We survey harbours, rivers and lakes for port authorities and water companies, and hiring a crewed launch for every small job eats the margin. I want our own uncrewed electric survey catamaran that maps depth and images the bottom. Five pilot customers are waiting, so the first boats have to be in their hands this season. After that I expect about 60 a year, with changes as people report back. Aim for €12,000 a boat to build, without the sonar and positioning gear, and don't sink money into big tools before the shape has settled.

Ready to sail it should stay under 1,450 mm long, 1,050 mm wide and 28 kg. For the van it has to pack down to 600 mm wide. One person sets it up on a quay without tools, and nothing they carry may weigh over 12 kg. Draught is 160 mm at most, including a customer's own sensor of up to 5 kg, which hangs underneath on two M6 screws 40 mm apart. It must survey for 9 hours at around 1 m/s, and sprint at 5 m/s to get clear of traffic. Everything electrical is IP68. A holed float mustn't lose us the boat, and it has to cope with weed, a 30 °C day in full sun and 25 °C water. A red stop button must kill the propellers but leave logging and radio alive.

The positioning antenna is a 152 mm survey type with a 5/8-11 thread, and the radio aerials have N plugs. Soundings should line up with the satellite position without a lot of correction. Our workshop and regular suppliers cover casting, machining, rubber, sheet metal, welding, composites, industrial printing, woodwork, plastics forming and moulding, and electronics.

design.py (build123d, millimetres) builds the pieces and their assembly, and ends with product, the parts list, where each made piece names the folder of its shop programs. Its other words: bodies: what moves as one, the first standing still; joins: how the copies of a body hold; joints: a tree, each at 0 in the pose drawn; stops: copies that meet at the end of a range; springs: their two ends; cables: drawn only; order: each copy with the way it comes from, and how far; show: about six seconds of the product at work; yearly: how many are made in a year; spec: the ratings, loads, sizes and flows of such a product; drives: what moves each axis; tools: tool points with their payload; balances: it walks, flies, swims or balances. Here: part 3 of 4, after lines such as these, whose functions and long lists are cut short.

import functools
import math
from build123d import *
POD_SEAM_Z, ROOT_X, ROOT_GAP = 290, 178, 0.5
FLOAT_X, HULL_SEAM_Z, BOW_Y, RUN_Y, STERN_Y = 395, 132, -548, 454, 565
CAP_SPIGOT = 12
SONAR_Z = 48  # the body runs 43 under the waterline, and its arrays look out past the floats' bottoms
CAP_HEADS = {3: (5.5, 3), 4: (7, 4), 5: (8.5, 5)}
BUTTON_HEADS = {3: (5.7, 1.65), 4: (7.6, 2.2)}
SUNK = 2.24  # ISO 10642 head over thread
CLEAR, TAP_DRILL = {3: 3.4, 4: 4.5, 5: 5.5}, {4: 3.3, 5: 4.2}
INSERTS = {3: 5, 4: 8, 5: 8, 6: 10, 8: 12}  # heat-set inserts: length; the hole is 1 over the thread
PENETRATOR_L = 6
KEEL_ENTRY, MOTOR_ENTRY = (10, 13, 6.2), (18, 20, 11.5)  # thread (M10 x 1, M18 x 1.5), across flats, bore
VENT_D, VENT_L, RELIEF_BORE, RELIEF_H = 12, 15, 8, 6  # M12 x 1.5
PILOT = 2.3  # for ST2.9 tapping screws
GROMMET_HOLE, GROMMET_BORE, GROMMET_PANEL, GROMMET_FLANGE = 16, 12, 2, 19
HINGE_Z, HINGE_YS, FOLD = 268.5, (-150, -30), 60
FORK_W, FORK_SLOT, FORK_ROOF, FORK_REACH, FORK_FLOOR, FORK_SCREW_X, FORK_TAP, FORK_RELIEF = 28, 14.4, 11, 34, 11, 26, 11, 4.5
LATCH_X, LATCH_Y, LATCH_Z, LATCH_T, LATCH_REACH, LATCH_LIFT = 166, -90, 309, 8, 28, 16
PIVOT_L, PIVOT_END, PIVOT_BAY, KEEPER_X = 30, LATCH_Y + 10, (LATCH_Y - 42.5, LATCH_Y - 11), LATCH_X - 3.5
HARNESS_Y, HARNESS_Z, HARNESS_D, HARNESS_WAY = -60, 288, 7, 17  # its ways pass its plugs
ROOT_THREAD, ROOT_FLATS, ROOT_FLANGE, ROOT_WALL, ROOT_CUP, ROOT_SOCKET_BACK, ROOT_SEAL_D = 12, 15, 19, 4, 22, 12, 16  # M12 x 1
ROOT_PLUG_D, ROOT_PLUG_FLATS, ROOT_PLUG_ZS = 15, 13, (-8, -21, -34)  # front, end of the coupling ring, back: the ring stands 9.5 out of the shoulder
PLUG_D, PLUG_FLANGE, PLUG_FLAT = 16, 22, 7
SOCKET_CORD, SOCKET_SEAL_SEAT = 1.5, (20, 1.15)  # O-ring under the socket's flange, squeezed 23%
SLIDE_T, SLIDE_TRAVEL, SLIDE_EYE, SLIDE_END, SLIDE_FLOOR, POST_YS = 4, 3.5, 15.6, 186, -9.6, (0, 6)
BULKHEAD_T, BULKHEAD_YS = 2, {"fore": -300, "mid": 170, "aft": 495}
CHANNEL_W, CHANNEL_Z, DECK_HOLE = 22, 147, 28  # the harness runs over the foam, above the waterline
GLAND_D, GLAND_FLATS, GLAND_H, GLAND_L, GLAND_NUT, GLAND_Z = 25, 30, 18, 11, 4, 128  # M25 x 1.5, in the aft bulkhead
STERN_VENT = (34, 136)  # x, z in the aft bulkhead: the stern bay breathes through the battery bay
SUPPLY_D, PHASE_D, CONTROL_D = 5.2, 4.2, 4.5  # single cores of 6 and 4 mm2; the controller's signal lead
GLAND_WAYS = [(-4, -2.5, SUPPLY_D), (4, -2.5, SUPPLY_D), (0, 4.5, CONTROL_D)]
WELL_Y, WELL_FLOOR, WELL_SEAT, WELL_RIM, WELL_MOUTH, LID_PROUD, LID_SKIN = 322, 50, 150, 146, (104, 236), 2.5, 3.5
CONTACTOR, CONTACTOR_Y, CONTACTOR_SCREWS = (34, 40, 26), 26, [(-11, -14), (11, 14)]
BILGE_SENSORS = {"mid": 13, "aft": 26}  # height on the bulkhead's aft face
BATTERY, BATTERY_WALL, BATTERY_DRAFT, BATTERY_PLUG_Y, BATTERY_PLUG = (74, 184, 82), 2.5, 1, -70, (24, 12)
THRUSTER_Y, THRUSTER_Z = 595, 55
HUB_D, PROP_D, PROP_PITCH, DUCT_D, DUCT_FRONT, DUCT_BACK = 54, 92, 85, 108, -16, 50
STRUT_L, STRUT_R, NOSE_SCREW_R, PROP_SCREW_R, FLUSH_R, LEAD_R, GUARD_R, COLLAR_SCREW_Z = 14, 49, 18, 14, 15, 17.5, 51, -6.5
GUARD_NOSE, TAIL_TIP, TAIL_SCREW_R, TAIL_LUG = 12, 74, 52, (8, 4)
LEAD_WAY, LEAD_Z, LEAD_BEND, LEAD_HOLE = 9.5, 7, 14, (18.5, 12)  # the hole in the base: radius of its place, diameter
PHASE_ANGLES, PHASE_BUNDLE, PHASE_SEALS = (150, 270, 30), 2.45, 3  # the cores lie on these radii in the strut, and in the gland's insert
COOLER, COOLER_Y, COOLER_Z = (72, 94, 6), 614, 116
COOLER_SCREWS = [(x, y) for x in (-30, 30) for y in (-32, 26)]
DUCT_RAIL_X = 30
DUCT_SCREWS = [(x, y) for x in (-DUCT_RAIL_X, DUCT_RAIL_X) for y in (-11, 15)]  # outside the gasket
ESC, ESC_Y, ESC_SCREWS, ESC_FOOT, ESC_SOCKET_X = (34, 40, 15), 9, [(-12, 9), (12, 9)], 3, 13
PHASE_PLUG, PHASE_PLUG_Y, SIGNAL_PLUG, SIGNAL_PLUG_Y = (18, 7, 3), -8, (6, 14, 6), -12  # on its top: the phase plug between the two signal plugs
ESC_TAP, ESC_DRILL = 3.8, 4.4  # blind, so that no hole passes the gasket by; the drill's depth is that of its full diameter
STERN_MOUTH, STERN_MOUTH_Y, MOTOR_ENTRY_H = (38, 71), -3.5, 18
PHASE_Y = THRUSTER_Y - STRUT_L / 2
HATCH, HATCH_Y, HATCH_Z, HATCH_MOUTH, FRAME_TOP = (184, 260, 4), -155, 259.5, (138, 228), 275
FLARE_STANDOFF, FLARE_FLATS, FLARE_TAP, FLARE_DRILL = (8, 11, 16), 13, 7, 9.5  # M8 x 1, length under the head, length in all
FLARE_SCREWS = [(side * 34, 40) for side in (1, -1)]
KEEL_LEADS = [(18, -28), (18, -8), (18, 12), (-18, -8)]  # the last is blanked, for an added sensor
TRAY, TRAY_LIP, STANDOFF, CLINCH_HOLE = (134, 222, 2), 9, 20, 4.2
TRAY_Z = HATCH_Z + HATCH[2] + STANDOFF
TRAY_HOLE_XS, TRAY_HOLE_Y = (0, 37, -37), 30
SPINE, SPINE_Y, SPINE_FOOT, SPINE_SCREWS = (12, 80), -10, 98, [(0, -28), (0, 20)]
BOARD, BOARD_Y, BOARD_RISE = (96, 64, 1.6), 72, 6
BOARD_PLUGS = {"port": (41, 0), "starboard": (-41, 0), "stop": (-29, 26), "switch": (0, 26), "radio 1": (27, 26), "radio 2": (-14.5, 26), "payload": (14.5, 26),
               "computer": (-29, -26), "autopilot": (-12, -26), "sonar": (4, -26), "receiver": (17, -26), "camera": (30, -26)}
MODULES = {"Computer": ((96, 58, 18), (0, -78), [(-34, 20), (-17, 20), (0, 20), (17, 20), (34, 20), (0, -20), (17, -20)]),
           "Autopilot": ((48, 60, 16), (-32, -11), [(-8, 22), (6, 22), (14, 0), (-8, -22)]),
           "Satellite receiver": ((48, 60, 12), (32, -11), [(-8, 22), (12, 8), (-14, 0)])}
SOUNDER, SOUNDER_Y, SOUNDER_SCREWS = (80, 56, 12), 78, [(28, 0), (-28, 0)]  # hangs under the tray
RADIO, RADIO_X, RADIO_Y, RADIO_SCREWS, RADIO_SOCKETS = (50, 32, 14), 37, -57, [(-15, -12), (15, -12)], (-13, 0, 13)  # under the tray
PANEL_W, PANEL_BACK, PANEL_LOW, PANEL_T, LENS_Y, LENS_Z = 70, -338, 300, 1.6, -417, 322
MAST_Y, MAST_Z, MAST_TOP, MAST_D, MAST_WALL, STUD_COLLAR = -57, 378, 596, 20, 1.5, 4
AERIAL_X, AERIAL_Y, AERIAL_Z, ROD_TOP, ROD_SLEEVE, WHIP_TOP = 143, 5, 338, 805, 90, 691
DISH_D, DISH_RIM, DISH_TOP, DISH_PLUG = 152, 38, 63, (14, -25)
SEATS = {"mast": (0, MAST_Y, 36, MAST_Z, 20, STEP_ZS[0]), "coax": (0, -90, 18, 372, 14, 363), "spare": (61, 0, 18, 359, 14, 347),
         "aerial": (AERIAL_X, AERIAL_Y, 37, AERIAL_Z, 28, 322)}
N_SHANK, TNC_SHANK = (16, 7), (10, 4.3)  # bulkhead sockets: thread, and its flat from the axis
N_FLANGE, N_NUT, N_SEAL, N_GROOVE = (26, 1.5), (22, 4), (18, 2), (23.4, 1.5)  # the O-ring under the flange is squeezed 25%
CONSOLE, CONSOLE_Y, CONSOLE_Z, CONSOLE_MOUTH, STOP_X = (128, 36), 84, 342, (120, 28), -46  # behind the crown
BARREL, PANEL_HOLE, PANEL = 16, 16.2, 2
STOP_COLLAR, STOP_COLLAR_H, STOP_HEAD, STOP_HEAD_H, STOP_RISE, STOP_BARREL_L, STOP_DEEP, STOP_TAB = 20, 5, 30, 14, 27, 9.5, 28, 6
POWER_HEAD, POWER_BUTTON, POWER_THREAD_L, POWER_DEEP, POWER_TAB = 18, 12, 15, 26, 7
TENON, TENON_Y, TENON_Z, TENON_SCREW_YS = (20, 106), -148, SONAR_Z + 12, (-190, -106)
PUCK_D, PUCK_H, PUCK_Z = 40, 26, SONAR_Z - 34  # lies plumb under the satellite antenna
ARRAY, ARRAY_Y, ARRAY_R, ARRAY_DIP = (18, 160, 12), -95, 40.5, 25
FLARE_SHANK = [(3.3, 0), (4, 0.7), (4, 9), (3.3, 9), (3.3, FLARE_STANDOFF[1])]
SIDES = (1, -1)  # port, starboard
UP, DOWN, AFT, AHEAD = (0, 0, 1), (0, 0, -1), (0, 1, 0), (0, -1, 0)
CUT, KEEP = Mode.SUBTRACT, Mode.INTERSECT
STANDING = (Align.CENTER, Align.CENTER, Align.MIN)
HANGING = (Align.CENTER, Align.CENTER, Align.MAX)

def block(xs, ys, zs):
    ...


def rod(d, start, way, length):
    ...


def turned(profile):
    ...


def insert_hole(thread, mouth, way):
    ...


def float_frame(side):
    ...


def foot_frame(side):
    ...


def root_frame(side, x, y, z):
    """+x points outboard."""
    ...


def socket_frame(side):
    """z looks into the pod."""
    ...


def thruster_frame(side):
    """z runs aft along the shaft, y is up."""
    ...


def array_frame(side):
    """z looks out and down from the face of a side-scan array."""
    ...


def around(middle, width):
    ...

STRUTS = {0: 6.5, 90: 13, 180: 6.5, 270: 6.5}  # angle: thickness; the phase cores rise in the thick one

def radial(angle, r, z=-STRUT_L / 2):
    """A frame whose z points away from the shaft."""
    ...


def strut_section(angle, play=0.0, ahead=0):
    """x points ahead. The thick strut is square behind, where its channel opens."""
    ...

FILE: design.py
def make_duct():
    r, top = DUCT_D / 2, COOLER_Z - COOLER[2] - THRUSTER_Z
    bore = PROP_D / 2 + 1
    with BuildPart() as duct:
        with BuildSketch(Plane.XZ):
            with BuildLine():
                Polyline((bore, 34), (bore, DUCT_FRONT + 5), (bore + 1, DUCT_FRONT), (r, DUCT_FRONT), (r, 8))
                TangentArc((r, 8), (bore + 2.5, DUCT_BACK), tangent=(0, 1))
                Polyline((bore + 2.5, DUCT_BACK), (bore + 0.6, DUCT_BACK), (bore, 34))
            make_face()
        revolve(axis=Axis.Z)
        with PolarLocations(TAIL_SCREW_R, 4, start_angle=45):
            add(turned([(0, DUCT_BACK - 26), (2, DUCT_BACK - 24), (TAIL_LUG[0] / 2, DUCT_BACK - 12), (TAIL_LUG[0] / 2, DUCT_BACK), (0, DUCT_BACK)]))
        add(block((-9, 9), (bore + 1, top), (DUCT_FRONT, 42)))
        for side in SIDES:  # water runs between these rails and cools the plate
            add(block(around(side * DUCT_RAIL_X, 10), (35, top), (2, 42)) - rod(2 * bore + 2, (0, 0, 0), UP, DUCT_BACK))
        for angle in STRUTS:
            extrude(radial(angle, STRUT_R + 0.1) * strut_section(angle, 0.3, 20), amount=-6, mode=CUT)
            notch = [rod(LEAD_WAY, (0, 0, 0), UP, 10), block((0, 10), around(0, LEAD_WAY), (0, 10))]  # open ahead: the duct comes off with the cable in place
            holes = notch if angle == 90 else [rod(3.2, (0, 0, 0), UP, 10), rod(6.2, (0, 0, 2.5), UP, 10)]
            add([radial(angle, STRUT_R) * hole for hole in holes], mode=CUT)
        with Locations(Location((0, 0, DUCT_FRONT), (180, 0, 0))), PolarLocations(GUARD_R, 4, start_angle=45):
            Hole(PILOT / 2, 11)
        add([insert_hole(3, (x, top, COOLER_Y + y - THRUSTER_Y), AHEAD) for x, y in DUCT_SCREWS], mode=CUT)
        with Locations((0, 0, DUCT_BACK)), PolarLocations(TAIL_SCREW_R, 4, start_angle=45):
            Hole(2, INSERTS[3] + 1.5)
    return duct.part


def make_tail_cone():
    """Comes off aft by four screws, and the propeller after it, while the drive stays on the boat."""
    lug, high = TAIL_LUG
    with BuildPart() as cone:
        with BuildSketch(Plane.XZ):
            with BuildLine():
                Polyline((0, TAIL_TIP), (0, TAIL_TIP - 5), (14, 61), (23, DUCT_BACK), (HUB_D / 2 - 0.5, DUCT_BACK))
                RadiusArc((HUB_D / 2 - 0.5, DUCT_BACK), (0, TAIL_TIP), -44)
            make_face()
        revolve(axis=Axis.Z)
        for angle in range(45, 360, 90):
            with BuildSketch(Plane.XZ.rotated((0, 0, angle))):
                Polygon((24, DUCT_BACK), (TAIL_SCREW_R, DUCT_BACK), (TAIL_SCREW_R, DUCT_BACK + high), (TAIL_SCREW_R - lug / 2, DUCT_BACK + high), (18, 60), align=None)
            extrude(amount=1.25, both=True)
        with Locations((0, 0, DUCT_BACK)), PolarLocations(TAIL_SCREW_R, 4, start_angle=45):
            Cylinder(lug / 2, high, align=STANDING)
            Hole(CLEAR[3] / 2, high)
    return cone.part


def make_weed_guard():
    """Its ring is the duct's rounded lip, and its bars lie edge on to the flow."""
    outer, inner = Vector(GUARD_R - 0.5, 0, DUCT_FRONT - 5), Vector(23.5, 0, -41.5)
    with BuildPart() as guard:
        with BuildSketch(Plane.XZ), Locations((GUARD_R, DUCT_FRONT)):
            Ellipse(DUCT_D / 2 - GUARD_R, GUARD_NOSE)
            Rectangle(10, GUARD_NOSE, align=(Align.CENTER, Align.MAX), mode=KEEP)
        revolve(axis=Axis.Z)
        add(turned([(21.5, -39), (19.6, -44.5), (20.6, -46.5), (24.5, -43.5), (26, -39)]))
        for angle in range(0, 360, 45):
            with BuildSketch(Rot(0, 0, angle + 22.5) * Plane(outer, x_dir=AFT, z_dir=inner - outer)):
                Ellipse(1.1, 2.4)
            extrude(amount=(inner - outer).length)
        with Locations(Location((0, 0, DUCT_FRONT - GUARD_NOSE), (180, 0, 0))), PolarLocations(GUARD_R, 4, start_angle=45):
            CounterBoreHole(1.6, 3.2, GUARD_NOSE - 4, GUARD_NOSE)
    return guard.part


def make_cooling_plate():
    """Hangs the thruster under the stern and gives the controller's heat to the water."""
    with BuildPart() as plate:
        with BuildSketch():
            RectangleRounded(COOLER[0], COOLER[1], 8)
        extrude(amount=-COOLER[2])
        with Locations(*COOLER_SCREWS):
            Hole(2)
        with Locations(*[(x, ESC_Y + y) for x, y in ESC_SCREWS]):
            Hole(1.5, ESC_TAP)
            Hole(1.25, ESC_DRILL)
        with Locations((0, PHASE_Y - COOLER_Y)):
            Hole(MOTOR_ENTRY[0] / 2)
        with Locations(*DUCT_SCREWS):
            CounterSinkHole(CLEAR[3] / 2, SUNK * 1.5, counter_sink_angle=90)
    return plate.part


# ======== Standard parts ========
def screw(head, d, length, key):
    """The face that bears lies on z = 0; head is the head's profile, key its hexagon socket."""
    with BuildPart() as bolt:
        add(turned([*head, (d / 2, 0.3 - length), (d / 2 - 0.3, -length), (0, -length)]))
        if key:
            with BuildSketch(Plane.XY.offset(head[0][1])):
                RegularPolygon(key / 2, 6, major_radius=False)
            extrude(amount=-0.35 * d, mode=CUT)
    return bolt.part


def cap_screw(d, length):
    wide, high = CAP_HEADS[d]
    return screw([(0, high), (wide / 2 - 0.3, high), (wide / 2, high - 0.3), (wide / 2, 0), (d / 2, 0)], d, length, max(d - 1, 2.5))


def button_screw(d, length):
    wide, high = BUTTON_HEADS[d]
    return screw([(0, high), (wide / 4, high), (0.42 * wide, 0.55 * high), (wide / 2, 0.3), (wide / 2, 0), (d / 2, 0)], d, length, d / 2 + 0.5)


def sunk_screw(d, length):
    return screw([(0, 0), (SUNK * d / 2, 0), (d / 2, (1 - SUNK) * d / 2)], d, length, d / 2 + 0.5)


def set_screw(d, length):
    return screw([(0, 0), (d / 2, 0)], d, length, d / 2)


def tapping_screw(length):
    return screw([(0, 2.4), (1.8, 2.4), (2.75, 1.4), (2.75, 0), (1.45, 0)], 2.9, length, 2)


def thumb_screw(d, length):
    wide, high = {3: (12, 7.5), 4: (16, 9.5)}[d]
    rim = high - d + 0.5
    return screw([(0, high), (wide / 2 - 0.5, high), (wide / 2, high - 0.5), (wide / 2, rim + 0.5), (wide / 2 - 0.5, rim), (d, rim), (d, 0), (d / 2, 0)], d, length, None)


def insert(d):
    return turned([(d / 2, 0), (d / 2 + 0.5, 0), (d / 2 + 0.5, -INSERTS[d]), (d / 2, -INSERTS[d])])


def hexagon(flats, high, bore):
    """A nut or a standoff, standing on z = 0."""
    with BuildPart() as nut:
        with BuildSketch():
            RegularPolygon(flats / 2, 6, major_radius=False)
            Circle(bore / 2, mode=CUT)
        extrude(amount=high)
    return nut.part


def make_tray_nut():
    return turned([(1.5, -0.9), (CLINCH_HOLE / 2, -0.9), (CLINCH_HOLE / 2, 0), (3.15, 0), (3.15, 1.5), (1.5, 1.5)])


def make_standoff():
    with BuildPart() as standoff:
        Cylinder(0.59 * 7, STANDOFF, align=STANDING)
        chamfer(standoff.edges().filter_by(GeomType.CIRCLE), 0.08 * 7)
        with BuildSketch():
            RegularPolygon(7 / 2, 6, major_radius=False, rotation=30)
        extrude(amount=STANDOFF, mode=KEEP)
        Hole(2)
    return standoff.part


def washer(bore, d, high):
    return turned([(bore / 2, 0), (d / 2, 0), (d / 2, high), (bore / 2, high)])


def make_grommet():
    """The panel lies under z = 0."""
    with BuildPart() as ring:
        with Locations((0, 0, 1), (0, 0, -GROMMET_PANEL - 1)):
            Cylinder(GROMMET_FLANGE / 2, 2)
        fillet(ring.edges(), 0.8)
        Cylinder(GROMMET_HOLE / 2, GROMMET_PANEL, align=HANGING)
        Cylinder(GROMMET_BORE / 2, 20, mode=CUT)
    return ring.part


def penetrator(d, flats, bore):
    """A potted cable entry; without a bore, a blank."""
    with BuildPart() as entry:
        with BuildSketch():
            RegularPolygon(flats / 2, 6, major_radius=False)
        extrude(amount=7)
        Cylinder(d / 2, PENETRATOR_L, align=HANGING)
        if bore:
            Hole(bore / 2)
    return entry.part


def phase_places(radius):
    return [(radius * math.cos(math.radians(angle)), radius * math.sin(math.radians(angle))) for angle in PHASE_ANGLES]


def make_stern_penetrator():
    """A compression gland: its cap nut squeezes a rubber insert round each core by itself."""
    d, flats, bore = MOTOR_ENTRY
    with BuildPart() as gland:
        add(turned([(0, -PENETRATOR_L), (d / 2, -PENETRATOR_L), (d / 2, MOTOR_ENTRY_H - 2), (d / 2 - 2, MOTOR_ENTRY_H), (0, MOTOR_ENTRY_H)]))
        with Locations((0, 0, 0), (0, 0, 8)):
            add(Rot(0, 0, 90) * hexagon(flats, 5, bore))
        add(rod(bore, (0, 0, 8), DOWN, 8 + PENETRATOR_L), mode=CUT)
        with Locations(*phase_places(PHASE_SEALS)):
            Hole(PHASE_D / 2 + 0.05)
    return gland.part


# ======== Where things lie ========
FLOATS = [float_frame(side) for side in SIDES]
FEET = [foot_frame(side) for side in SIDES]
THRUSTERS = [thruster_frame(side) for side in SIDES]
COOLERS = [frame * Pos(0, COOLER_Y, COOLER_Z) for frame in FLOATS]
BATTERIES = [frame * Pos(0, WELL_Y, WELL_FLOOR) for frame in FLOATS]
CONTACTORS = [frame * Pos(0, CONTACTOR_Y, -BATTERY_WALL) for frame in BATTERIES]
GLANDS = [frame * Pos(0, BULKHEAD_YS["aft"] - BULKHEAD_T, GLAND_Z) * Rot(90, 0, 0) for frame in FLOATS]
STERN_VENTS = [frame * Pos(STERN_VENT[0], BULKHEAD_YS["aft"] - BULKHEAD_T, STERN_VENT[1]) * Rot(90, 0, 0) for frame in FLOATS]
HINGES = [root_frame(side, ROOT_X, y, HINGE_Z) for side in SIDES for y in HINGE_YS]
PIN_WAYS = [(side * ROOT_X, y, way) for side in SIDES for y, way in zip(HINGE_YS, SIDES)]  # each pin's head looks toward the other hinge
LATCHES = [root_frame(side, LATCH_X, LATCH_Y, LATCH_Z) for side in SIDES]
ON_EDGE, OVER = Rot(90, 0, 0), Rot(180, 0, 0)
HATCH_AT, TRAY_AT = Pos(0, HATCH_Y, HATCH_Z), Pos(0, HATCH_Y, TRAY_Z)
DECK_AT = TRAY_AT * Pos(0, 0, TRAY[2])
BOARD_AT = DECK_AT * Pos(0, BOARD_Y, BOARD_RISE)
SOUNDER_AT = TRAY_AT * Pos(0, SOUNDER_Y) * OVER
RADIOS = [TRAY_AT * Pos(side * RADIO_X, RADIO_Y) * OVER for side in SIDES]
CAMERA_AT = Location(Plane((0, LENS_Y, LENS_Z), x_dir=DOWN, z_dir=AFT))
DISH_AT = Pos(0, MAST_Y, MAST_TOP)
AERIALS = [Pos(side * AERIAL_X, AERIAL_Y, AERIAL_Z) * Rot(0, 0, side * 90) for side in SIDES]  # y points inboard
STOP_AT, POWER_AT, VENT_AT = (Pos(x, CONSOLE_Y, CONSOLE_Z) for x in (STOP_X, 0, -STOP_X))
COAX_SEATS = [SEATS["coax"], SEATS["spare"]]
LEAK_AT = HATCH_AT * Pos(-34, 8, HATCH[2])
BILGES = [[frame * Location(Plane((0, BULKHEAD_YS[name], z), x_dir=UP, z_dir=AFT)) for name, z in BILGE_SENSORS.items()] for frame in FLOATS]
SIDE_NAMES = ("port", "starboard")


def module_frame(name):
    return DECK_AT * Pos(*MODULES[name][1])


def point(frame, x=0, y=0, z=0):
    return [round(v, 2) for v in (frame * Pos(x, y, z)).position]


def way(frame, direction):
    return [round(v, 4) for v in (frame * Pos(*direction)).position - frame.position]


# ======== Cables ========
def run(d, *through, finish="black rubber"):
    return {"d": d, "finish": finish, "through": [[body, list(at), list(heading)] for body, at, heading in through]}


def in_pod(d, *through, **look):
    return run(d, *[("pod", at, heading) for at, heading in through], **look)


def socket_of(name, number):
    size, _, sockets = MODULES[name]
    return point(module_frame(name), *sockets[number], size[2] + 3)


def plug_of(name):
    return point(BOARD_AT, *BOARD_PLUGS[name], BOARD[2])


def jumper(d, a, b, top, **look):
    """From one upright socket over to another."""
    return in_pod(d, (a, UP), (((a[0] + b[0]) / 2, (a[1] + b[1]) / 2, top), (b[0] - a[0], b[1] - a[1], 0)), (b, DOWN), **look)


def float_cables(k):
    side, hull, foot = SIDES[k], f"{SIDE_NAMES[k]} float", FEET[k]

    def in_float(d, *through, **look):
        return run(d, *[(hull, point(FLOATS[k], *at), heading) for at, heading in through], **look)

    socket_y, relay_y, low = WELL_Y + BATTERY_PLUG_Y, WELL_Y + CONTACTOR_Y, WELL_FLOOR - 11
    fore, aft, relay = socket_y - BATTERY_PLUG[1] / 2 - 3, socket_y + BATTERY_PLUG[1] / 2 + 3, around(relay_y, CONTACTOR[1] + 16)
    mid, wall, cap = BULKHEAD_YS["mid"], BULKHEAD_YS["aft"], STERN_Y - CAP_SPIGOT
    supply_y, supply_z = COOLER_Y + ESC_Y - ESC[1] / 2 - 3, COOLER_Z + ESC[2] - 4.5
    plugs_y, plugs_z = COOLER_Y + ESC_Y + SIGNAL_PLUG_Y - SIGNAL_PLUG[1] / 2, COOLER_Z + ESC[2] + SIGNAL_PLUG[2] / 2

    def by_gland(n):
        x, z = GLAND_WAYS[n][0], GLAND_Z + GLAND_WAYS[n][1]
        return [((2 * x, wall - 56, z - 54), (0, 0.2, 1)), ((x, wall - BULKHEAD_T - GLAND_H - 2, z), AFT), ((x, wall + GLAND_L, z), AFT)]

    def to_controller(way):
        return [((way * ESC_SOCKET_X, cap, supply_z + 3), AFT), ((way * ESC_SOCKET_X, supply_y, supply_z), AFT)]

    cables = [
        in_float(SUPPLY_D, ((0, aft, low), AFT), ((0, relay[0], low), AFT), finish="red rubber"),
        in_float(SUPPLY_D, ((0, relay[1], low), AFT), ((8, wall - 84, low), AFT), *by_gland(1), *to_controller(1), finish="red rubber"),
        in_float(SUPPLY_D, ((-10, aft, low), AFT), ((-22, relay[0], low), AFT), ((-22, relay[1], low), AFT), ((-8, wall - 84, low), AFT), *by_gland(0), *to_controller(-1)),
        in_float(3, ((10, aft, low - 4), AFT), ((11, relay_y - CONTACTOR[1] / 2, low - 4), AFT), finish="yellow rubber"),
        in_float(CONTROL_D, ((10, aft, low + 2), AFT), ((22, relay[0], low + 2), AFT), ((22, relay[1], low + 2), AFT), ((8, wall - 84, low + 5.5), (-0.4, 1, 0)), *by_gland(2),
                 ((ESC_SOCKET_X, cap + 16, plugs_z + 2), AFT), ((ESC_SOCKET_X, plugs_y, plugs_z), AFT), finish="grey rubber"),
        in_float(2, ((0, mid + 5, BILGE_SENSORS["mid"]), AFT), ((-10, fore, low - 3), AFT)),
        in_float(2, ((-8, wall + 2.5, BILGE_SENSORS["aft"] + 7), UP), ((-12, wall + 8, 96), (-0.1, 0.05, 1)), ((-20, wall + 28, plugs_z - 2), AFT), ((-ESC_SOCKET_X, cap + 16, plugs_z + 2), AFT),
                 ((-ESC_SOCKET_X, plugs_y, plugs_z), AFT)),
        run(HARNESS_D, (hull, point(foot, 0, HARNESS_Y, -22), way(foot, DOWN)), *[(hull, point(FLOATS[k], 0, y, z), heading) for y, z, heading in (
            (HARNESS_Y + 38, CHANNEL_Z - 2, AFT), (mid + 2, CHANNEL_Z, AFT), (mid + 26, CHANNEL_Z - 24, DOWN), (mid + 26, low + 30, DOWN), (mid + 56, low, AFT), (fore - 4, low, AFT))]),
    ]
    plug_y, top, lead_z = COOLER_Y + ESC_Y + PHASE_PLUG_Y, COOLER_Z + MOTOR_ENTRY_H, THRUSTER_Z + LEAD_R
    for (x, y), (seal_x, seal_y) in zip(phase_places(PHASE_BUNDLE), phase_places(PHASE_SEALS)):
        bend, arch_r, seal_y = LEAD_BEND - y, (plug_y - PHASE_Y - seal_y) / 2, PHASE_Y + seal_y
        cables.append(in_float(PHASE_D, ((x, THRUSTER_Y + LEAD_Z, lead_z + y), AHEAD), ((x, PHASE_Y + y, lead_z + y + bend), UP), ((x, PHASE_Y + y, COOLER_Z - COOLER[2]), UP),
                               ((seal_x, seal_y, COOLER_Z + 7), UP), ((seal_x, seal_y, top), UP), ((1.5 * seal_x, seal_y + arch_r, top + arch_r), AFT),
                               ((2 * seal_x, plug_y, COOLER_Z + ESC[2] + PHASE_PLUG[2]), DOWN), finish="blue rubber"))
    return cables


def arm_cables(k):
    side, foot, arm_name, out = SIDES[k], FEET[k], f"{SIDE_NAMES[k]} arm", (SIDES[k], 0, 0)
    return [
        in_pod(HARNESS_D, (plug_of(SIDE_NAMES[k]), UP), ((side * 66, -78, 317), (side, 0.2, 0)), (point(socket_frame(side), z=ROOT_SOCKET_BACK), out)),
        run(HARNESS_D, ("pod", point(socket_frame(side), z=ROOT_PLUG_ZS[-1]), out), (arm_name, (side * 226, HARNESS_Y - 2, HARNESS_Z + 4), (side, -0.3, 0)),
            # the fold draws 25 of this bight out of the arm
            (arm_name, (side * 250, -88, 291), (side * 0.6, -1, 0)), (arm_name, (side * 288, -118, 286), (side, 0, -0.35)), (arm_name, (side * 332, -88, 263), (side * 0.7, 0.8, -0.6)),
            (arm_name, point(foot, -side * 8, HARNESS_Y, 32), way(foot, (side * 0.7, 0, -1))), (arm_name, point(foot, 0, HARNESS_Y, 13), way(foot, DOWN))),
    ]


def radio_cables(k):
    """Supply, network and aerial leads rise side by side through the tray."""
    side, hole_y = SIDES[k], HATCH_Y + TRAY_HOLE_Y

    def rising(n, x, y):
        at, x = point(RADIOS[k], side * RADIO_SOCKETS[n], -RADIO[1] / 2 - 3, RADIO[2] - 4.5), TRAY_HOLE_XS[k + 1] + side * x
        return [(at, AFT), ((x, hole_y + y - 11, at[2] - 2), AFT), ((x, hole_y + y, TRAY_Z), UP), ((x, hole_y + y, TRAY_Z + 16), UP)]

    plug = plug_of(f"radio {k + 1}")
    return [in_pod(3, *rising(0, -3.5, 2), ((side * 28, -90, 318), AFT), (plug, DOWN), finish="red rubber"),
            in_pod(3, *rising(1, 0, -3), ((side * 36, -165, 324), AHEAD), (socket_of("Computer", (4, 2)[k]), DOWN), finish="blue rubber"),
            in_pod(3, *rising(2, 3.5, 2), ((side * 50, -92, 329), AFT), ((side * 68, -30, 316), (side * 0.4, 1, -0.25)), ((side * 105, AERIAL_Y, AERIAL_Z - 31), (side, 0, 0)),
                   (point(AERIALS[k], 0, 6, -31), (side, 0, 0)))]


def pod_cables():
    hole_y, low = HATCH_Y + TRAY_HOLE_Y, TRAY_Z - SOUNDER[2] + 4
    sounder_front = HATCH_Y + SOUNDER_Y - SOUNDER[1] / 2 - 3
    cables = [jumper(3, plug_of("computer"), socket_of("Computer", 0), 324, finish="red rubber"),
              jumper(3, plug_of("autopilot"), socket_of("Autopilot", 1), 319, finish="orange rubber"),
              jumper(3, plug_of("receiver"), socket_of("Satellite receiver", 0), 316, finish="orange rubber"),
              jumper(2, socket_of("Autopilot", 2), socket_of("Satellite receiver", 2), 318),
              jumper(3, socket_of("Autopilot", 3), socket_of("Computer", 1), 321, finish="blue rubber"), *radio_cables(0), *radio_cables(1)]
    for plug, x, depth, colour in (("stop", STOP_X + 4.4, STOP_DEEP, "yellow"), ("switch", 0, POWER_DEEP + POWER_TAB, "white")):
        cables.append(in_pod(4, (plug_of(plug), UP), ((BOARD_PLUGS[plug][0], -40, 308), AFT), ((x, CONSOLE_Y - 14, CONSOLE_Z - depth - 14), AFT), ((x, CONSOLE_Y, CONSOLE_Z - depth), UP),
                             finish=f"{colour} rubber"))
    camera = point(CAMERA_AT, 0, 0, 57)
    cables += [
        in_pod(3, (plug_of("camera"), UP), ((22, -135, 322), AHEAD), ((10, -270, 326), AHEAD), ((camera[0] + 2, camera[1], camera[2]), AHEAD), finish="red rubber"),
        in_pod(3, (socket_of("Computer", 5), UP), ((-1, -272, 322), AHEAD), ((camera[0] - 2, camera[1], camera[2]), AHEAD), finish="blue rubber"),
        in_pod(3, (socket_of("Satellite receiver", 1), UP), ((28, -130, 326), (-0.5, 1, 0.3)), ((0, SEATS["coax"][1], SEATS["coax"][3] - 17), UP)),
        in_pod(3, (socket_of("Computer", 3), UP), ((12, -196, 321), AFT), ((3, -150, 314), (0, 1, -0.2)), ((3, hole_y, TRAY_Z + 4), DOWN), ((3, sounder_front, low - 2), AFT), finish="blue rubber"),
        in_pod(3, (plug_of("sonar"), UP), ((1, -118, 303), (-0.3, -1, 0)), ((-2, hole_y - 2, TRAY_Z + 10), DOWN), ((-2, hole_y - 2, TRAY_Z + 3), DOWN), ((-2, sounder_front, low - 2), AFT), finish="red rubber"),
        in_pod(2, (socket_of("Autopilot", 0), UP), ((-22, -136, 318), (1, 0.3, 0)), ((-3, hole_y + 2, TRAY_Z + 2), DOWN), ((-12, -133, 274), (-0.6, -0.8, -0.3)), (point(LEAK_AT, 7, 0, 2.5), (-1, 0, 0))),
    ]
    tails = [[(point(array_frame(side), 0, TENON_Y - ARRAY_Y, -ARRAY[2]), way(array_frame(side), DOWN)), ((side * 3, TENON_Y, TENON_Z + 2), UP)] for side in SIDES]
    tails.append([((0, MAST_Y, PUCK_Z + PUCK_H), UP), ((5, MAST_Y - 14, SONAR_Z + 3), (0.3, -1, 0)), ((10, -106, SONAR_Z + 2), AHEAD), ((0, TENON_Y + 14, TENON_Z + 3), UP)])
    beside = SPINE[0] / 2 + 2.5
    for tail, (x, y), shift, end in zip(tails, KEEL_LEADS, (-12, 0, 14), (14, 22, 30)):
        entry, rise = HATCH_Y + y, TENON_Y + shift
        cables.append(in_pod(3, *tail, ((4.5, rise, SONAR_Z + 36), UP), ((beside, rise, SPINE_FOOT + 4), UP), ((beside, entry - 6, HATCH_Z - 44), UP), ((x, entry, HATCH_Z - 9), UP),
                             ((x, entry, HATCH_Z + HATCH[2] + 7), UP), (((x + end) / 2 - 2, entry + 10, TRAY_Z - 4.5), AFT), ((end, sounder_front - 4, low), AFT), ((end, sounder_front, low), AFT)))
    return cables


def mast_cable():
    """From the deck socket round the mast, through one spare loop, to the antenna."""
    r = MAST_D / 2 + 3.5
    return in_pod(5, ((0, SEATS["coax"][1], SEATS["coax"][3] + 16), UP), ((3, MAST_Y - 19, 430), (0.2, 0.25, 1)), ((r, MAST_Y - 2, 478), (0.1, 0.4, 1)),
                  ((4, MAST_Y + r, 520), (-0.6, 0.2, 1)), ((-24, MAST_Y + 14, 536), (-1, 0, 0)), ((-59, MAST_Y + 6, 501), (-0.15, -0.1, -1)), ((-42, MAST_Y - 4, 479), (1, -0.3, 0)),
                  ((-6, MAST_Y - r - 1, 516), (0.5, -0.1, 1)), ((10, MAST_Y - 20, 562), (0.2, -0.2, 1)), (point(DISH_AT, *DISH_PLUG, 4), UP), finish="dark grey rubber")


# ======== Parts list ========
ORANGE, BLACK, NAVY = "#ff7410 paint", "black plastic", "#141c28 paint"
ALU, SHEET_ALU, STEEL = "aluminium 6061-T6", "aluminium 5052-H32", "stainless steel 316"
MADE = [
    ("ABS", ORANGE, ["Pod crown", "Pod belly"]), ("ABS", NAVY, ["Deck", "Hull bottom"]), ("ABS", BLACK, ["Battery well", "Battery case"]),
    ("ABS", "light grey plastic", ["Stringer", "Fore bulkhead", "Mid bulkhead", "Aft bulkhead", "Nose strip", "Tail strip"]),
    ("PA12", ORANGE, ["Port arm", "Starboard arm", "Port collar", "Starboard collar", "Coax seat", "Spare seat", "Console"]),
    ("PA12", NAVY, ["Stern cap", "Hatch coaming", "Skeg"]), ("PA12", "#262c38 paint", ["Deck hatch"]), ("PA12", "#4a4a5e paint", ["Camera panel"]),
    # Sintered nylon is porous: every piece of it that keeps water out is sealed with paint
    ("PA12", "black paint", ["Bow cap", "Port shoulder", "Starboard shoulder", "Port sill", "Starboard sill", "Hatch frame", "Flare seat", "Mast foot", "Port aerial seat", "Starboard aerial seat", "Battery lid"]),
    ("PA12", BLACK, ["Keel fin", "Sonar body", "Mast step", "Port doubler", "Starboard doubler", "Release button",
                     "Duct", "Tail cone", "Strut ring", "Nose cone", "Weed guard", "Port propeller", "Starboard propeller"]),
    (ALU, "black anodised aluminium", ["Hinge fork", "Cross spar", "Cooling plate", "Stator base", "Rotor plate", "Foot plate", "Service hatch", "Heat spine"]),
    (ALU, "aluminium", ["Heat bridge"]),
    (ALU, "#24272c paint", ["Camera housing", "Mast", "Mast heel", "Mast stud"]),
    (SHEET_ALU, "aluminium", ["Tray"]),
    (STEEL, "stainless steel", ["Saddle plate", "Locating pin", "Hinge pin", "Latch lever", "Rotor shaft", "Shaft collar", "Flare standoff"]),
    ("phosphor bronze", "bronze", ["Lock slide"]), ("stainless steel 304", "stainless steel", ["Latch spring", "Slide spring"]),
    ("rubber EPDM", "black rubber", ["Stern gasket"]),
    ("foam", "grey foam", ["Deck gasket", "Hatch gasket", "Battery pad", "Bow foam", "Mid foam"]),  # closed-cell: EPDM sponge, and polyurethane in the floats
    ("FR4", "green plastic", ["Power board"]),
]


def thread(d, pitch, start, end, male=False):
    return {"male": male, "d": d, "pitch": pitch, "from": list(start), "to": list(end)}


def upright(d, pitch, low, high, male=False, at=(0, 0)):
    return thread(d, pitch, (*at, low), (*at, high), male)


def unit(name, material, finish, grams, *threads):
    return {"bought": name, "material": material, "finish": finish, "grams": grams, **({"threads": list(threads)} if threads else {})}


MOTOR = "frameless brushless outrunner motor 40 x 20, 9 slots, 12 magnets, 450 rpm/V, 14.4 V 45 A, epoxy coated for flooded running, with three polyurethane cores of 4 mm2"
DISH = "multi-band GNSS survey antenna 152 mm, 5/8-11 UNC, TNC"
STOP = "emergency stop button 16 mm, 30 mm head, twist release, 2 NC, IP68 with panel seal"
SWITCH = "panel push button 16 mm, latching, flush, 2 poles 3 A, IP68 with panel seal"
UNC, UNEF_N, UNEF_TNC = (15.88, 2.309), (15.88, 1.058), (11, 0.907)
STANDARD = {
    "Saddle screw": "ISO10642 M4x12", "Foot screw": "ISO10642 M4x12", "Hatch screw": "ISO10642 M4x12", "Duct screw": "ISO10642 M3x10", "Contactor screw": "ISO10642 M3x8",
    "Fork screw": "ISO7380 M4x12", "Tray screw": "ISO7380 M4x8", "Flare screw": "ISO7380 M4x8", "Well screw": "ISO7380 M4x10", "Propeller screw": "ISO7380 M3x8", "Mast screw": "ISO7380 M3x6",
    "Stern screw": "ISO4762 M4x12", "Keel screw": "ISO4762 M5x12", "Spine screw": "ISO4762 M5x12", "Sonar screw": "ISO4762 M4x12", "Nose screw": "ISO4762 M3x25", "Tail screw": "ISO4762 M3x8",
    "Controller screw": "ISO4762 M3x6", "Module screw": "ISO4762 M3x8", "Radio screw": "ISO4762 M3x8", "Board screw": "ISO4762 M3x6", "Keeper screw": "ISO4762 M3x5",
    "Tray nut": "CLINCH M3", "Board standoff": "STANDOFF M3x8", "Collar screw": "ISO4026 M3x4", "Strut screw": "TAPPING 2.9x13", "Guard screw": "TAPPING 2.9x13",
    "Saddle insert": "INSERT M4x8", "Foot insert": "INSERT M4x8", "Well insert": "INSERT M4x8", "Frame insert": "INSERT M4x8", "Tenon insert": "INSERT M4x8", "Flare insert": "INSERT M4x8",
    "Keel insert": "INSERT M5x8", "Duct insert": "INSERT M3x5", "Tail insert": "INSERT M3x5", "Keeper insert": "INSERT M3x5", "Payload insert": "INSERT M6x10", "Mast insert": "INSERT M8x12",
    "Pin nut": "ISO7040 M8", "Vent nut": "ISO4035 M12x1.5", "Hinge clip": "DIN6799 6", "Latch pivot": "ISO2338 6x30", "Strike pin": "ISO2338 6x20",
}
UNITS = {
    "Stator": unit(MOTOR, "laminated silicon steel, copper, epoxy", "copper", 165), "Magnet ring": unit(MOTOR, "steel ring with neodymium magnets", "nickel", 90),
    **{f"Bearing {ring}": unit("BEARING 686", "zirconia ceramic", "white plastic", grams) for ring, grams in (("inner", 0.7), ("outer", 1.8))},  # full ceramic: they run in the water
    "Speed controller": unit("sensorless brushless speed controller 16.8 V 60 A, potted, CAN with terminator, leak input, enable input with pull-down", "aluminium", "blue anodised aluminium", 70),
    "Cell block": unit("lithium-ion battery 4S6P 21700, 14.4 V 30 Ah, with protection board that switches its output by a wake pole, thermistor, 60 A fuse and potted blind-mate plug",
                       "lithium cells", "#2f8f5b plastic", 2000),
    "Battery socket": unit("blind-mate battery socket, 2 poles 60 A and a wake pole, keyed, with potted leads and a 10 A fuse for the harness", "pa6", "yellow plastic", 30),
    "Contactor": unit("sealed contactor 80 A, normally open, coil 12 V 90 ohm with diode, pre-charge resistor", "pa6, copper", "black plastic", 70,
                      *[upright(3, 0.5, -7, 0, at=at) for at in CONTACTOR_SCREWS]),
    "Foot plug": unit("wet-mate plug, 2 poles 10 A and 6 signal poles, keyed", "brass, rubber", "black rubber", 25),
    "Saddle socket": unit("wet-mate socket, 2 poles 10 A and 6 signal poles, keyed", "brass, rubber", "black rubber", 35),
    **{name: {"bought": f"ORING {bore}x{cord}", "material": "rubber EPDM", "finish": "black rubber"}
       for name, bore, cord in (("Socket seal", PLUG_D, SOCKET_CORD), ("Root seal", ROOT_THREAD, SOCKET_CORD), ("Aerial seal", *N_SEAL))},
    "Hand screw": unit("knurled thumb screw M4 x 12, with collar, head 16 x 9.5, stainless", STEEL, "stainless steel", 9, upright(4, 0.7, -12, 0, True)),
    "Camera screw": unit("knurled thumb screw M3 x 6, with collar, head 12 x 7.5, stainless", STEEL, "stainless steel", 4, upright(3, 0.5, -6, 0, True)),
    "Hinge bush": unit("flanged plain bush 8 x 10 x 5.5, flange 15, plastic", "filled pa6 with solid lubricant", "dark grey plastic", 0.4),
    **{name: unit(f"{kind} M{d} x 1, with O-ring", "aluminium", "red anodised aluminium", grams, upright(d, 1, -PENETRATOR_L, 0, True)) for name, kind, d, grams in (
        ("Keel penetrator", "potted cable penetrator", KEEL_ENTRY[0], 3), ("Keel blank", "blanking plug", KEEL_ENTRY[0], 4))},
    "Stern penetrator": unit("compression cable gland M18 x 1.5, with O-ring and an insert that seals three cores of 4.2 mm one by one, IP68 to 5 bar", "aluminium, rubber",
                             "red anodised aluminium", 12, upright(MOTOR_ENTRY[0], 1.5, -PENETRATOR_L, 0, True)),
    "Vent": unit("membrane pressure vent M12 x 1.5, with O-ring, IP68", STEEL, "stainless steel", 9, upright(VENT_D, 1.5, -VENT_L, 0, True)),
    "Relief vent": unit("two-stage battery vent M12 x 1.5, membrane and burst cap that opens at 0.3 bar, with O-ring, IP68", STEEL, "stainless steel", 9, upright(VENT_D, 1.5, -VENT_L, 0, True)),
    "Standoff": unit("hexagon standoff M4 x 20, female-female, 7 across flats, brass", "brass", "brass", 5.57, upright(4, 0.7, 0, STANDOFF)),
    "Standoff screw": unit("countersunk sealing screw M4 x 12, with an O-ring under its head", STEEL, "stainless steel", 1.3, upright(4, 0.7, -12, -2.5, True)),
    "Root socket": unit("hybrid panel connector M12 x 1, 2 poles 12 A and 6 signal poles, keyed, rear mounting, IP68", "brass", "nickel", 16, upright(ROOT_THREAD, 1, -14, 0, True)),
    "Root nut": unit("panel nut M12 x 1, 15 across flats", "brass", "nickel", 1.5, upright(ROOT_THREAD, 1, 0, 2.8)),
    "Root plug": unit("hybrid cable connector M12 x 1, 2 poles 12 A and 6 signal poles, keyed, moulded, coupling ring with 13 mm flats, IP68", "brass, rubber", "black rubber", 14,
                      upright(ROOT_THREAD, 1, -14, ROOT_PLUG_ZS[0])),
    "Bulkhead gland": unit("split cable gland M25 x 1.5, insert for three leads, with gasket, IP68", "pa6, rubber", "black plastic", 22, upright(GLAND_D, 1.5, -GLAND_L, 0, True)),
    "Gland nut": unit("gland locknut M25 x 1.5, 30 across flats", "pa6", "black plastic", 2, upright(GLAND_D, 1.5, 0, GLAND_NUT)),
    "Tray grommet": unit("rubber grommet for a 16 mm hole, 16 x 12, 2 mm panel", "rubber", "black rubber", 1.4) | {"flexible": True},

    "Sealing washer": unit("bonded sealing washer M5, stainless with EPDM", STEEL, "stainless steel", 0.5),
    "Flare washer": unit("bonded sealing washer M8, stainless with EPDM", STEEL, "stainless steel", 0.8),
    "Computer": unit("fanless embedded computer with 128 GB storage and 6-port network switch, 9-24 V 12 W", "aluminium", "dark grey paint", 240),
    "Autopilot": unit("autopilot with compass and attitude sensor, CAN, 5 V 2 W", "aluminium", "red anodised aluminium", 75),
    "Satellite receiver": unit("multi-band RTK GNSS receiver, 5 V 2 W", "aluminium", "aluminium", 60),
    "Sonar transceiver": unit("sonar transceiver, 200 kHz echosounder and 2 x 500 kHz side-scan, Ethernet, 9-24 V 6 W", "aluminium", "blue anodised aluminium", 130),
    "Mesh radio": unit("mesh radio 2.4 GHz, Ethernet, 9-24 V 5 W", "aluminium", "aluminium", 55), "Backup radio": unit("radio modem 868 MHz, Ethernet, 9-24 V 2 W", "aluminium", "aluminium", 50),
    "Leak sensor": unit("leak sensor, potted, 5 V", "FR4", "blue plastic", 3),
    "Camera": unit("bullet network camera 1080p, 19 mm, 9-24 V 2 W", "aluminium", "black paint", 40),
    "Camera window": unit("tinted glass window 18 x 2", "glass", "#1a2028 glass", 1.3),
    "Stop body": unit(STOP, "pa6", "yellow plastic", 5, upright(BARREL, 1, -STOP_BARREL_L, -0.5, True)), "Stop head": unit(STOP, "pa6", "red plastic", 6),
    "Stop nut": unit(STOP, "pa6", "grey plastic", 1.5, upright(BARREL, 1, -5.9, -PANEL)), "Stop contacts": unit(STOP, "pa6", "grey plastic", 5),
    "Power switch": unit(SWITCH, "stainless steel 304", "stainless steel", 13.7, upright(BARREL, 1, -POWER_THREAD_L, 0, True)),
    "Power button": unit(SWITCH, "stainless steel 304", "stainless steel", 2.3), "Power nut": unit(SWITCH, "nickel brass", "nickel", 2.4, upright(BARREL, 1, -5, -PANEL)),
    "Panel nut": unit("panel nut M16 x 1, 22 across flats", "brass", "nickel", 7, upright(N_SHANK[0], 1, 0, N_NUT[1])), "Coax nut": unit("panel nut M10 x 0.75", "brass", "nickel", 1, upright(10, 0.75, 0, 2.5)),
    "Aerial socket": unit("N bulkhead socket, 50 ohm, right-angle, for a D-hole, 26 mm flange, sealed", "brass", "chrome", 55, upright(16, 1, -26, 0, True), upright(*UNEF_N, 8, 18, True)),
    "Coax socket": unit("TNC bulkhead socket, 50 ohm, for a D-hole, with O-ring, sealed", "brass", "chrome", 15, upright(10, 0.75, -17, 0, True), upright(*UNEF_TNC, 2, 10, True)),
    "Coax plug": unit("TNC plug, 50 ohm", "brass", "chrome", 12, upright(*UNEF_TNC, 0, 8)), "Coax cap": unit("TNC dust cap", "brass", "chrome", 6, upright(*UNEF_TNC, 0, 8)),
    "Antenna base": unit(DISH, "aluminium", "#2a2426 paint", 380, upright(*UNC, 0, 22), upright(*UNEF_TNC, 10, 18, True, DISH_PLUG)), "Radome": unit(DISH, "ASA", "white plastic", 90),
    "Rod antenna": unit("glass-fibre rod antenna 2.4 GHz 8 dBi, N plug", "glass fibre", "black paint", 190, upright(*UNEF_N, 8, 19)),
    "Whip antenna": unit("whip antenna 868 MHz 5 dBi, N plug", "stainless steel, rubber", "black paint", 130, upright(*UNEF_N, 8, 19)),
    "Echosounder": unit("echosounder transducer 200 kHz, potted, 40 x 26", "ceramic in polyurethane", "dark grey rubber", 130),
    "Side-scan array": unit("side-scan transducer 500 kHz, potted, 160 x 18 x 12", "ceramic in polyurethane", "dark grey rubber", 120),
}
THREADS = {
    "Locating pin": [upright(8, 1.25, 4, 17, True)], "Mast heel": [upright(8, 1.25, -11, -2.5, True)], "Mast stud": [upright(*UNC, 4, 20, True)],
    "Hinge fork": [thread(4, 0.7, (FORK_SCREW_X, FORK_FLOOR, 0), (FORK_SCREW_X, FORK_FLOOR + FORK_TAP, 0))],
    "Service hatch": [upright(d, 1, 0, HATCH[2], at=at) for d, places in ((KEEL_ENTRY[0], KEEL_LEADS), (FLARE_STANDOFF[0], FLARE_SCREWS)) for at in places],
    "Cooling plate": [upright(MOTOR_ENTRY[0], 1.5, -COOLER[2], 0, at=(0, PHASE_Y - COOLER_Y))],
    "Flare standoff": [upright(FLARE_STANDOFF[0], 1, 0, FLARE_SHANK[2][1], True), upright(4, 0.7, 0, FLARE_TAP)],
}
pieces = {name: {"folder": name.lower().replace(" ", "_"), "material": material, "finish": finish, **({"threads": THREADS[name]} if name in THREADS else {})}
          for material, finish, names in MADE for name in names}
pieces |= {name: {"bought": size, **({} if "INSERT" in size else {"material": STEEL, "finish": "stainless steel"})} for name, size in STANDARD.items()} | UNITS


# ======== Bodies, joins and order of assembly ========
def of(k, name, each=1):
    """The copies of a piece on the port (0) or starboard (1) side."""
    return [f"{name}-{k * each + n + 1}" for n in range(each)]


def one(k, name):
    return f"{name}-{k + 1}"


def handed(k, name):
    return f"{SIDE_NAMES[k].capitalize()} {name}-1"


def put(copies, heading=None, travel=0, **how):
    step = {"put": [copies] if isinstance(copies, str) else copies}
    return step | ({"from": list(heading), "travel": travel} if heading else {}) | how


def group(name, *steps):
    return {"group": name, "steps": list(steps)}


def rotor_copies(k):
    return [*[one(k, n) for n in ("Rotor plate", "Rotor shaft", "Magnet ring", "Shaft collar", "Collar screw")], handed(k, "propeller"), *of(k, "Propeller screw", 2), *of(k, "Bearing inner", 2)]


def float_copies(k):
    singles = ["Deck", "Hull bottom", "Fore bulkhead", "Mid bulkhead", "Aft bulkhead", "Bulkhead gland", "Gland nut", "Bow foam", "Mid foam", "Bow cap", "Stern cap", "Skeg", "Vent",
               "Hatch coaming", "Battery well", "Battery socket", "Contactor", "Deck gasket", "Deck hatch", "Battery case", "Battery lid", "Cell block", "Saddle plate", "Saddle socket",
               "Socket seal", "Slide spring", "Cooling plate", "Stern gasket", "Speed controller", "Stern penetrator", "Stator base", "Stator", "Strut ring", "Nose cone", "Duct", "Tail cone", "Weed guard"]
    several = {"Stringer": 2, "Relief vent": 2, "Vent nut": 3, "Leak sensor": 2, "Battery pad": 2, "Well insert": 6, "Well screw": 2, "Contactor screw": 2, "Hand screw": 4, "Saddle insert": 4, "Saddle screw": 4, "Stern screw": 4,
               "Controller screw": 2, "Duct screw": 4, "Duct insert": 4, "Tail screw": 4, "Tail insert": 4, "Bearing outer": 2, "Nose screw": 2, "Strut screw": 3, "Guard screw": 4}
    return [handed(k, "collar"), *[one(k, n) for n in singles], *[c for n, each in several.items() for c in of(k, n, each)]]


def arm_copies(k):
    several = {"Hinge fork": 2, "Fork screw": 2, "Hinge pin": 2, "Hinge clip": 2, "Locating pin": 2, "Pin nut": 2, "Foot insert": 4, "Foot screw": 4}
    return [handed(k, "arm"), one(k, "Strike pin"), one(k, "Foot plate"), one(k, "Foot plug"), *[c for n, each in several.items() for c in of(k, n, each)]]


def side_joins(k):
    glued = [("Deck", "Hull bottom"), ("Bow cap", "Hull bottom"), ("Bow cap", "Deck"), ("Stern cap", "Skeg"), ("Stern cap", "Deck"), ("Bow foam", "Hull bottom"), ("Mid foam", "Hull bottom"),
             ("Mid foam", "Deck"), ("Skeg", "Hull bottom"), ("Skeg", "Deck"), *[(f"{name} bulkhead", shell) for name in ("Fore", "Mid") for shell in ("Hull bottom", "Deck")],
             ("Aft bulkhead", "Skeg"), ("Aft bulkhead", "Deck"), ("Gland nut", "Aft bulkhead"),
             ("Hatch coaming", "Deck"), ("Battery socket", "Battery well"), ("Deck gasket", "Hatch coaming"), ("Battery lid", "Battery case"), ("Cell block", "Battery case"),
             ("Stator", "Stator base"), ("Magnet ring", "Rotor plate"), ("Release button", "Lock slide")]
    joins = [[one(k, a), one(k, b), "glue"] for a, b in glued]
    joins += [[c, one(k, n), "glue"] for c in of(k, "Stringer", 2) for n in ("Hull bottom", "Skeg", "Deck", "Fore bulkhead", "Mid bulkhead", "Aft bulkhead")]
    joins += [[c, one(k, f"{name.capitalize()} bulkhead"), "glue"] for c, name in zip(of(k, "Leak sensor", 2), BILGE_SENSORS)]
    joins += [[c, one(k, "Deck hatch"), "glue"] for c in of(k, "Battery pad", 2)] + [[c, handed(k, "arm"), "glue"] for c in [*of(k, "Hinge fork", 2), one(k, "Strike pin")]]
    joins += [[handed(k, n), c, "glue"] for n, hosts in (
        ("collar", [one(k, "Deck")]), ("shoulder", ["Pod belly-1", "Pod crown-1", "Cross spar-1", "Cross spar-2"]), ("aerial seat", ["Pod crown-1"]),
        ("sill", ["Pod belly-1", handed(k, "shoulder"), "Cross spar-1", "Cross spar-2"]), ("doubler", ["Pod crown-1", handed(k, "shoulder"), "Cross spar-2"])) for c in hosts]
    joins += [[one(k, "Side-scan array"), "Sonar body-1", "glue"]]
    pressed = [(of(k, "Saddle insert", 4), handed(k, "collar")), (of(k, "Foot insert", 4), handed(k, "arm")), (of(k, "Well insert", 6), one(k, "Hatch coaming")),
               (of(k, "Duct insert", 4) + of(k, "Tail insert", 4), one(k, "Duct")), (of(k, "Keeper insert"), handed(k, "shoulder")), (of(k, "Bearing outer", 2), one(k, "Stator base")),
               ([*of(k, "Bearing inner", 2), one(k, "Rotor plate")], one(k, "Rotor shaft")), (of(k, "Hinge bush", 4)[:2], "Cross spar-1"), (of(k, "Hinge bush", 4)[2:], "Cross spar-2")]
    return joins + [[c, host, "press"] for copies, host in pressed for c in copies] + [[clip, pin, "snap"] for clip, pin in zip(of(k, "Hinge clip", 2), of(k, "Hinge pin", 2))]


def pod_joins():
    glued = {"Pod crown-1": ["Pod belly", "Nose strip", "Tail strip", "Camera panel", "Mast foot", "Coax seat", "Spare seat", "Console"], "Pod belly-1": ["Nose strip", "Tail strip", "Hatch frame", "Flare seat"],
             "Camera housing-1": ["Camera panel", "Camera window"], "Mast-1": ["Mast heel", "Mast stud"], "Sonar body-1": ["Echosounder"],
             "Hatch frame-1": ["Hatch gasket"], "Mast step-1": ["Mast foot"], "Cross spar-2": ["Mast step"]}
    pressed = {"Hatch frame-1": of(0, "Frame insert", 8), "Keel fin-1": of(0, "Keel insert", 4) + of(0, "Tenon insert", 2), "Mast foot-1": ["Mast insert-1"],
               "Flare seat-1": ["Flare insert-1"], "Sonar body-1": of(0, "Payload insert", 2), "Tray-1": of(0, "Tray nut", 12) + of(0, "Board standoff", 4)}
    joins = [[f"{n}-1", host, "glue"] for host, names in glued.items() for n in names] + [["Leak sensor-5", "Service hatch-1", "glue"]]
    return joins + [[c, host, "press"] for host, copies in pressed.items() for c in copies]


def float_steps(k):
    name, thruster, rise = SIDE_NAMES[k], THRUSTERS[k], way(FEET[k], UP)
    bearings = list(zip(of(k, "Bearing outer", 2), of(k, "Bearing inner", 2)))
    (hatch_vent, pack_vent), (hatch_nut, pack_nut, bulkhead_nut) = of(k, "Relief vent", 2), of(k, "Vent nut", 3)
    return [
        group(f"{name} rotor", put(one(k, "Rotor plate")), put(one(k, "Rotor shaft"), AFT, 60), put(one(k, "Magnet ring"), AHEAD, 40)),
        group(f"{name} motor", put(one(k, "Stator base")), put(list(bearings[0]), AHEAD, 15), put(list(bearings[1]), AFT, 15), put(one(k, "Stator"), AFT, 50), put(f"@{name} rotor", AFT, 60),
              put(one(k, "Shaft collar"), AHEAD, 15), put(one(k, "Collar screw"), way(thruster, (1, 0, 0)), 30), put(one(k, "Strut ring"), AHEAD, 20), put(one(k, "Nose cone"), AHEAD, 15),
              put(of(k, "Nose screw", 2), AHEAD, 55), put(handed(k, "propeller"), AFT, 45), put(of(k, "Propeller screw", 2), AFT, 15)),
        group(f"{name} drive", put(one(k, "Duct")), put(of(k, "Duct insert", 4), UP, 10), put(of(k, "Tail insert", 4), AFT, 10), put(f"@{name} motor", AHEAD, 70),
              *[put(c, way(thruster * radial(angle, 0), UP), 20) for c, angle in zip(of(k, "Strut screw", 3), (0, 180, 270))],
              put(one(k, "Weed guard"), AHEAD, 45), put(of(k, "Guard screw", 4), AHEAD, 45), put(one(k, "Tail cone"), AFT, 15), put(of(k, "Tail screw", 4), AFT, 35),
              put(one(k, "Cooling plate"), UP, 15), put(of(k, "Duct screw", 4), UP, 15), put(one(k, "Stern penetrator"), UP, 15), put(one(k, "Speed controller"), UP, 15),
              put(of(k, "Controller screw", 2), UP, 30)),
        group(f"{name} frames", put(one(k, "Mid bulkhead")), put(of(k, "Stringer", 2)[0], (1, 0, 0), 60), put([one(k, "Fore bulkhead"), one(k, "Aft bulkhead")], (-1, 0, 0), 30),
              put(of(k, "Stringer", 2)[1], (-1, 0, 0), 60), put([one(k, "Gland nut"), *of(k, "Leak sensor", 2)], AFT, 15), put([one(k, "Bulkhead gland"), one(k, "Vent")], AHEAD, 20),
              put(bulkhead_nut, AFT, 20)),
        group(f"{name} coaming", put(one(k, "Hatch coaming")), put(of(k, "Well insert", 6), UP, 40)),
        group(f"{name} well", put(one(k, "Battery well")), put([one(k, "Battery socket"), one(k, "Contactor")], DOWN, 15), put(of(k, "Contactor screw", 2), UP, 110)),
        group(f"{name} slide", put(one(k, "Lock slide")), put(one(k, "Release button"), way(FEET[k], AFT), 15)),
        group(f"{name} saddle", put(handed(k, "collar")), put(of(k, "Saddle insert", 4), rise, 20)),
        group(f"{name} lid", put(one(k, "Battery lid")), put(pack_nut, DOWN, 20), put(pack_vent, UP, 20)),
        group(f"{name} battery", put(one(k, "Battery case")), put(one(k, "Cell block"), UP, 100), put(f"@{name} lid", UP, 15)),
        group(f"{name} hatch", put(one(k, "Deck hatch")), put(of(k, "Battery pad", 2), DOWN, 10), put(hatch_vent, UP, 25), put(hatch_nut, DOWN, 30)),
        group(f"{name} float", put(one(k, "Hull bottom")), put(one(k, "Skeg"), UP, 140), put([one(k, "Bow foam"), one(k, "Mid foam")], UP, 140), put(f"@{name} frames", UP, 190),
              put([one(k, "Bow cap"), one(k, "Stern cap")], UP, 60), put(one(k, "Deck"), UP, 60), put(f"@{name} coaming", UP, 60), put(f"@{name} saddle", UP, 50),
              # The harness goes down the saddle's bore and along the foam's channel; it and the drive's leads are plugged in through the open hatch, and the well goes in over them
              put(one(k, "Socket seal"), rise, 20), put(one(k, "Saddle socket"), rise, 30), put(f"@{name} slide", rise, 20), put(one(k, "Slide spring"), rise, 20),
              put(one(k, "Saddle plate"), rise, 15), put(of(k, "Saddle screw", 4), rise, 20), put(one(k, "Stern gasket"), DOWN, 10), put(f"@{name} drive", DOWN, 60),
              put(of(k, "Stern screw", 4), UP, 50), put(f"@{name} well", UP, 160), put(of(k, "Well screw", 2), UP, 40), put(one(k, "Deck gasket"), UP, 30), put(f"@{name} battery", UP, 135),
              put(f"@{name} hatch", UP, 45), put(of(k, "Hand screw", 4), UP, 30)),
    ]


def arm_steps(k):
    name, side, foot = SIDE_NAMES[k], SIDES[k], FEET[k]
    return [
        group(f"{name} foot", put(one(k, "Foot plate")), put(of(k, "Locating pin", 2), way(foot, DOWN), 25), put(of(k, "Pin nut", 2), way(foot, UP), 20), put(one(k, "Foot plug"), way(foot, UP), 20)),
        group(f"{name} arm", put(handed(k, "arm")), put(of(k, "Foot insert", 4), way(foot, DOWN), 20), put(one(k, "Strike pin"), path=[[0, 30, 0], [-side * 30, 0, 0]]),
              put(of(k, "Hinge fork", 2), (-side, 0, 0), 45), put(of(k, "Fork screw", 2), DOWN, 25), put(f"@{name} foot", way(foot, DOWN), 25), put(of(k, "Foot screw", 4), way(foot, DOWN), 20)),
        group(f"{name} side", put(f"@{name} float"), put(f"@{name} arm", way(foot, UP), 30, aside={one(k, n): way(foot, (0, SLIDE_TRAVEL, 0)) for n in ("Lock slide", "Release button")})),
    ]


def shoulder_steps(k):
    out = (SIDES[k], 0, 0)
    return group(f"{SIDE_NAMES[k]} shoulder", put(handed(k, "shoulder")), put(one(k, "Latch spring"), UP, 50), put([one(k, "Keeper insert"), one(k, "Root nut")], out, 30),
                 put(one(k, "Root seal"), (-SIDES[k], 0, 0), 15), put(one(k, "Root socket"), (-SIDES[k], 0, 0), 25))


def pod_steps():
    return [
        *[shoulder_steps(k) for k in (0, 1)],
        *[group(f"spar {n + 1}", put(f"Cross spar-{n + 1}"), put([f"Hinge bush-{4 * k + 2 * n + 1}" for k in (0, 1)], AFT, 10), put([f"Hinge bush-{4 * k + 2 * n + 2}" for k in (0, 1)], AHEAD, 10),
                *([put("Mast step-1", AHEAD, 15)] if n else [])) for n in (0, 1)],
        group("cross frame", put("@port shoulder"), put("@spar 1", DOWN, 100), put("@spar 2", DOWN, 100), put("@starboard shoulder", UP, 60)),
        group("hatch frame", put("Hatch frame-1"), put(of(0, "Frame insert", 8), DOWN, 15)),
        group("flare seat", put("Flare seat-1"), put("Flare insert-1", DOWN, 15)),
        group("camera", put("Camera panel-1"), put("Camera housing-1", AHEAD, 50), put("Camera window-1", AHEAD, 15), put("Camera-1", AFT, 60)),
        group("console", put("Console-1"), put(["Stop body-1", "Stop head-1"], UP, 40), put(["Power switch-1", "Power button-1"], UP, 45), put("Vent-3", UP, 25),
              put(["Stop nut-1", "Power nut-1", "Vent nut-7"], DOWN, 45), put("Stop contacts-1", DOWN, 35)),
        group("crown", put("Pod crown-1"), put(["Mast foot-1", "Coax seat-1", "Spare seat-1", "Port aerial seat-1", "Starboard aerial seat-1"], UP, 45), put("Mast insert-1", UP, 20),
              put([handed(k, "doubler") for k in (0, 1)], DOWN, 40), put(of(0, "Aerial seal", 2), UP, 15), put(of(0, "Aerial socket", 2) + of(0, "Coax socket", 2), UP, 45),
              put(of(0, "Panel nut", 2) + of(0, "Coax nut", 2), DOWN, 30), put("@console", UP, 50), put("@camera", AHEAD, 80), put("Camera screw-1", DOWN, 15)),
        group("sonar", put("Sonar body-1"), put(["Echosounder-1", *of(0, "Payload insert", 2)], DOWN, 35), *[put(one(k, "Side-scan array"), way(array_frame(SIDES[k]), UP), 25) for k in (0, 1)]),
        group("keel", put("Keel fin-1"), put(of(0, "Keel insert", 4), UP, 20), put(of(0, "Tenon insert", 2), DOWN, 15), put("@sonar", DOWN, 40), put(of(0, "Sonar screw", 2), DOWN, 60)),
        group("tray", put("Tray-1"), put(of(0, "Tray nut", 6) + of(0, "Board standoff", 4), DOWN, 20), put(of(1, "Tray nut", 6) + of(0, "Tray grommet", 3), UP, 15),
              put(["Sonar transceiver-1", "Mesh radio-1", "Backup radio-1"], DOWN, 20), put(["Module screw-7", "Module screw-8", *of(0, "Radio screw", 4)], DOWN, 25), put([f"{n}-1" for n in MODULES], UP, 20),
              put(of(0, "Module screw", 6), UP, 30), put("Power board-1", UP, 25), put(of(0, "Board screw", 4), UP, 25)),
        group("payload", put("Service hatch-1"), put(of(0, "Flare washer", 2), UP, 15), put([*of(0, "Flare standoff", 2), *of(0, "Keel penetrator", 3), "Keel blank-1", "Leak sensor-5"], UP, 25),
              put([*of(0, "Standoff", 4), "Heat bridge-1"], UP, 15), put(of(0, "Standoff screw", 7), DOWN, 20),
              put("Heat spine-1", DOWN, 15), put(of(0, "Sealing washer", 6), UP, 30), put(of(0, "Spine screw", 2), UP, 40),
              put("@keel", DOWN, 180), put(of(0, "Keel screw", 4), UP, 30), put(["Flare screw-2", "Flare screw-3"], DOWN, 25),
              put("@tray", UP, 30), put(of(0, "Tray screw", 6), UP, 30)),
        group("mast", put("Mast-1"), put("Mast heel-1", DOWN, 35), put("Mast stud-1", UP, 35), put(of(0, "Mast screw", 2), AHEAD, 15)),
        put("Pod belly-1"), put("@hatch frame", UP, 40), put("@flare seat", UP, 30), put(["Nose strip-1", "Tail strip-1", "Port sill-1", "Starboard sill-1"], UP, 40),
        put("@cross frame", UP, 40), put("@crown", UP, 100),
    ]


def rigging_steps():
    steps = []
    for k, name in enumerate(SIDE_NAMES):
        side, pins, clips = SIDES[k], of(k, "Hinge pin", 2), of(k, "Hinge clip", 2)
        out, lever = (side, 0, 0), one(k, "Latch lever")
        steps += [put(lever, path=[[0, 0, 10], [side * 12, 0, 0], [0, 0, 40]]),
                  put(one(k, "Latch pivot"), path=[[0, PIVOT_BAY[1] - PIVOT_END - 0.5, 0], [side * 30, 0, 0]]), put([one(k, "Keeper screw"), one(k, "Root plug")], out, 35),
                  # The lever is lifted on its pivot as the strike pin runs in under it
                  put(f"@{name} side", out, 60, aside={lever: [0, 0, 9]}), put(pins[0], path=[[0, 35, 0], [0, 0, -20]]), put(pins[1], path=[[0, -35, 0], [0, 0, -20]]), put(clips, DOWN, 15)]
    steps += [put("Hatch gasket-1", DOWN, 15), put("@payload", DOWN, 80), put([*of(0, "Hatch screw", 8), "Flare screw-1"], DOWN, 25)]
    return steps + [put(["Coax plug-1", "Coax cap-1", "Rod antenna-1", "Whip antenna-1"], UP, 25), put("@mast", UP, 20), put(["Antenna base-1", "Radome-1"], UP, 25), put("Coax plug-2", DOWN, 15)]
